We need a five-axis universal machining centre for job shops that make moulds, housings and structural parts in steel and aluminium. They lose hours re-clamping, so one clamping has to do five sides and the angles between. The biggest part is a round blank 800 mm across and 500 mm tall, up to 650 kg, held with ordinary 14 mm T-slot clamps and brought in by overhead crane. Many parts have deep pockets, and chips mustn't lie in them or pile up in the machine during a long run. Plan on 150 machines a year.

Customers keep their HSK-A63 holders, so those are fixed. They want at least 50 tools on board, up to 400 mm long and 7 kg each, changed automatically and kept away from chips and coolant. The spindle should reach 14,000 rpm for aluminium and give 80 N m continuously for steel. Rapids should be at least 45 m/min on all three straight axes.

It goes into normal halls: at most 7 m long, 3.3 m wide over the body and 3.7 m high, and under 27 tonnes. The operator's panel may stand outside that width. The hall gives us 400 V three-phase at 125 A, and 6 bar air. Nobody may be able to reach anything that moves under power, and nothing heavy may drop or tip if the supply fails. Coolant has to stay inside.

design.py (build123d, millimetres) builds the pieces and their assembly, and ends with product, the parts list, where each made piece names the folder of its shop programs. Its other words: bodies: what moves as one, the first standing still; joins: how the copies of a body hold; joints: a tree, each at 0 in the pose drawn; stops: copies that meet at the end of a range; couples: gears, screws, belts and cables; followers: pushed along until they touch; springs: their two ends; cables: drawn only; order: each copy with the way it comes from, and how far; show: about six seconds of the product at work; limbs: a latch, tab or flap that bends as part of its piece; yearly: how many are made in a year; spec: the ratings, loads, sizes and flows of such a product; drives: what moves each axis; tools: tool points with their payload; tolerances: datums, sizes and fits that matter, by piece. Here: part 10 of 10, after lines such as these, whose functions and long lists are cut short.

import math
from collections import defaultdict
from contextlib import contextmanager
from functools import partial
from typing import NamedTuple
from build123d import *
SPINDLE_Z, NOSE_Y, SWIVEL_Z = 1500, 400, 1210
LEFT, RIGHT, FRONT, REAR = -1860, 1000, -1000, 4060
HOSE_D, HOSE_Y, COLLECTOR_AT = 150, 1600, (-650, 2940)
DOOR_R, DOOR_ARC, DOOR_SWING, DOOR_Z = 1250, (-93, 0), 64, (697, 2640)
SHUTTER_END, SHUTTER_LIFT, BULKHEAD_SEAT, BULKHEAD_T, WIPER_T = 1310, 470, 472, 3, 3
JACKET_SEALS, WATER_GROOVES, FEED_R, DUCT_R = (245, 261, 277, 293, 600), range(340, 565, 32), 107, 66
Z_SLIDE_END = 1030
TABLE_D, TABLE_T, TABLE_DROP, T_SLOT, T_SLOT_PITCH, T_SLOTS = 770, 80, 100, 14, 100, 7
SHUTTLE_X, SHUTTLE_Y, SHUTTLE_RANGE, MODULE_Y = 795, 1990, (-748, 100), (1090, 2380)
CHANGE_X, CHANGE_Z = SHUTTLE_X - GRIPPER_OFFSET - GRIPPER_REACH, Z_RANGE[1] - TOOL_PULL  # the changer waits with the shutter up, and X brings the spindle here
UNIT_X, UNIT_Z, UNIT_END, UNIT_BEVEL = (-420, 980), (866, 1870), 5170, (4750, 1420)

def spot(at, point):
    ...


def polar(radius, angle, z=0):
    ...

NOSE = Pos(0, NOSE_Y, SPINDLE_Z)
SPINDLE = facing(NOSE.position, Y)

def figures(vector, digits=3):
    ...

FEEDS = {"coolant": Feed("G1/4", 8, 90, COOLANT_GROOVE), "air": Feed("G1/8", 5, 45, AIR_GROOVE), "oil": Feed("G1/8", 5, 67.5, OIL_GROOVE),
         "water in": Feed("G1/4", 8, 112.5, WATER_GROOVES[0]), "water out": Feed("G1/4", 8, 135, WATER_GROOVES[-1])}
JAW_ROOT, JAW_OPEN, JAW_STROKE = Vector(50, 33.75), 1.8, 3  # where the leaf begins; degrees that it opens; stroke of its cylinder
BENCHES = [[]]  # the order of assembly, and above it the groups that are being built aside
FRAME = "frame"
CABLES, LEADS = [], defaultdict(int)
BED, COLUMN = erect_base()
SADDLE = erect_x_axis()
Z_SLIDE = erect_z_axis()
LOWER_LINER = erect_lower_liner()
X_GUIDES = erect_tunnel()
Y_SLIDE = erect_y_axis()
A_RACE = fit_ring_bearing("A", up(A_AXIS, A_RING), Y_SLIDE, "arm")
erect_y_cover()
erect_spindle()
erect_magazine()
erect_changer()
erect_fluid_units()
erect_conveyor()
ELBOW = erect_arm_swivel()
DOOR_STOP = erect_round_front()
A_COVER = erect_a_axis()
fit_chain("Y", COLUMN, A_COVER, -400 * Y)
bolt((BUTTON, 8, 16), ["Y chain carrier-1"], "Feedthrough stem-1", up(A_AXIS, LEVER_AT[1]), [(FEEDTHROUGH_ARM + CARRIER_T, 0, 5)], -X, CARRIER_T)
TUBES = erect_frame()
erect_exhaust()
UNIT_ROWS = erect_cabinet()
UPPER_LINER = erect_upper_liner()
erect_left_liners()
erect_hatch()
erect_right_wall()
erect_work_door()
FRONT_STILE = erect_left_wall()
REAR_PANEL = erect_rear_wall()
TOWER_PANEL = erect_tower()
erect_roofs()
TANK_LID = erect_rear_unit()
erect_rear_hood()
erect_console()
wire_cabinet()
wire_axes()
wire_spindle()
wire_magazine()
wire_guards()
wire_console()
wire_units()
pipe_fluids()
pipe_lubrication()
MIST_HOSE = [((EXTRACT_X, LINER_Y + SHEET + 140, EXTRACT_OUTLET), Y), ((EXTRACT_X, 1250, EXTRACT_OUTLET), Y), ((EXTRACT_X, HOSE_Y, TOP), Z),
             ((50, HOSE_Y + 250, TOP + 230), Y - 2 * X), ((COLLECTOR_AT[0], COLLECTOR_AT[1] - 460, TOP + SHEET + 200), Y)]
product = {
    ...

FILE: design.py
    # Mains: 3 x 400 V, 125 A, through the back panel to the main breaker; the terminal strip's earth is bonded to the bed.
    # DC link: 600 V, 92 A, from the line module behind the line contactor. Each motor has an orange cable, with its brake's cores, and a green one for each encoder or scale:
    #   spindle drive: spindle stator, pulse reader        large drives 1, 2: lift motors, Y scale        large drive 3: A stator, A encoder
    #   axis drives 1, 2: X and Z motors and scales        axis drive 3: B stator, B encoder
    #   small drive 1: magazine motor, shuttle             small drive 2: both changer actuators
    # Starters: 400 V, 25 A in all, behind the branch breaker of 40 A; by grey cables from the terminal strip: hydraulic unit, chiller, pressure pump, flushing pump, conveyor, lift pump, mist collector.
    # Control: 24 V, 40 A, from the power supply behind its own breaker of 6 A; by grey cables from the terminal strip. Inputs: three clamp switches, shutter, tool and cutter sensors, level and filter switches.
    #   Outputs: oil and air valves, oil pump, guard locks, lamps, light strips. The console's cable carries its supply, its bus and the stop button's cores.
    # Safety: three stop buttons (console, magazine, conveyor) and seven guard locks, each on two channels, drop the safety relay. Its instant contacts have the drives brake to rest;
    #   2 s later it takes the torque off every drive, opens the line contactor, and lets the brakes close: those of the motors, and the A brake, whose valve then drains it.
    #   If the mains fail, the drives brake into the line module's resistor.
    # Oil: 80 bar from the hydraulic unit to the tool release, the A brake, the B clamp and the gripper's jaws; 30 bar from the oil pump to three distributors,
    #   and as oil-air to the spindle's front and rear bearings. Oil, water and air cross the A axis in the rotary distributor.
    # Air: 6 bar through the back panel to the air unit; on to the shutter, the spindle's labyrinth, the rotary union for the taper, the arm's purge and the oil-air mixer.
    # Water: from the chiller to the spindle's jacket, to the A and B stators in series, and to the cabinet's heat exchanger.
    # Coolant: 38 bar through the filter and the rotary union to the tool; 6 bar from the flushing pump to the nozzles at spindle (30 L/min) and chute (40 L/min);
    #   back by the conveyor's lift pump, through the return filter.
    "cables": [{"d": HOSE_D, "finish": "#c8c8c4 plastic", "through": [[FRAME, figures(at), figures(way.normalized())] for at, way in MIST_HOSE]}, *CABLES],
    "tools": [{"on": "Table-1", "at": [0, 0, SWIVEL_Z - TABLE_DROP], "payload_kg": 750}, {"on": "Spindle shaft-1", "at": figures(NOSE.position), "payload_kg": 8}],
    "order": BENCHES[0],
    "tolerances": {"together": [["Bed", "Column"]]},  # the dowel holes are reamed through both once the column is aligned
    "show": [{"move": {"work door": DOOR_SWING}, "seconds": 0.8},
             {"move": {"x axis": -300, "y axis": 200, "z axis": -100, "b axis": 90, "spindle": 1080}, "seconds": 1},
             {"move": {"x axis": 300, "a axis": -45, "b axis": 240, "spindle": 2160}, "seconds": 1},
             {"move": {"x axis": 0, "z axis": CHANGE_Z, "spindle": 2700, "shutter": SHUTTER_LIFT}, "seconds": 0.6},
             {"move": {"y axis": 600, "a axis": -180, "b axis": 360, "conveyor": 60, "magazine": 60, "shuttle": SHUTTLE_RANGE[0], "changer swivel": 90}, "seconds": 1.2},
             {"move": {"gripper": 180}, "seconds": 0.5},
             {"move": {"x axis": CHANGE_X, "first leaf": JAW_OPEN}, "seconds": 0.5},
             {"move": {"first leaf": 0, "first jaw": -JAW_STROKE}, "seconds": 0.2},
             {"move": {"first leaf": JAW_OPEN, "first jaw": 0}, "seconds": 0.2},
             {"move": {"x axis": 0}, "seconds": 0.4},
             {"move": {"y axis": 0, "a axis": 0, "shuttle": 0, "changer swivel": 0, "first leaf": 0, "shutter": 0}, "seconds": 1},
             {"move": {"z axis": 0}, "seconds": 0.5}],
    "spec": {"grams": 23_700_000,
             "size": [None, UNIT_END - FRONT, 3330], "volts": 400, "watts": 60000,
             "loads": [{"on": "Table-1", "newtons": 7400, "way": [0, 0, -1], "at": [0, 0, SWIVEL_Z - TABLE_DROP]},
                       {"on": "Spindle shaft-1", "newtons": 9000, "way": [0, 1, 0], "at": figures(NOSE.position)}],
             "flows": [{"of": "water", "bar": 4, "bore": 6, **{end: figures(spot(SPINDLE, polar(FEED_R, FEEDS[f"water {end}"].angle, Z_SLIDE_END - 5))) for end in ("in", "out")}}],
             "mates": [["Spindle shaft-1", "HSK-A63 spindle"], ["Table-1", "T-slot 14"]]},
}
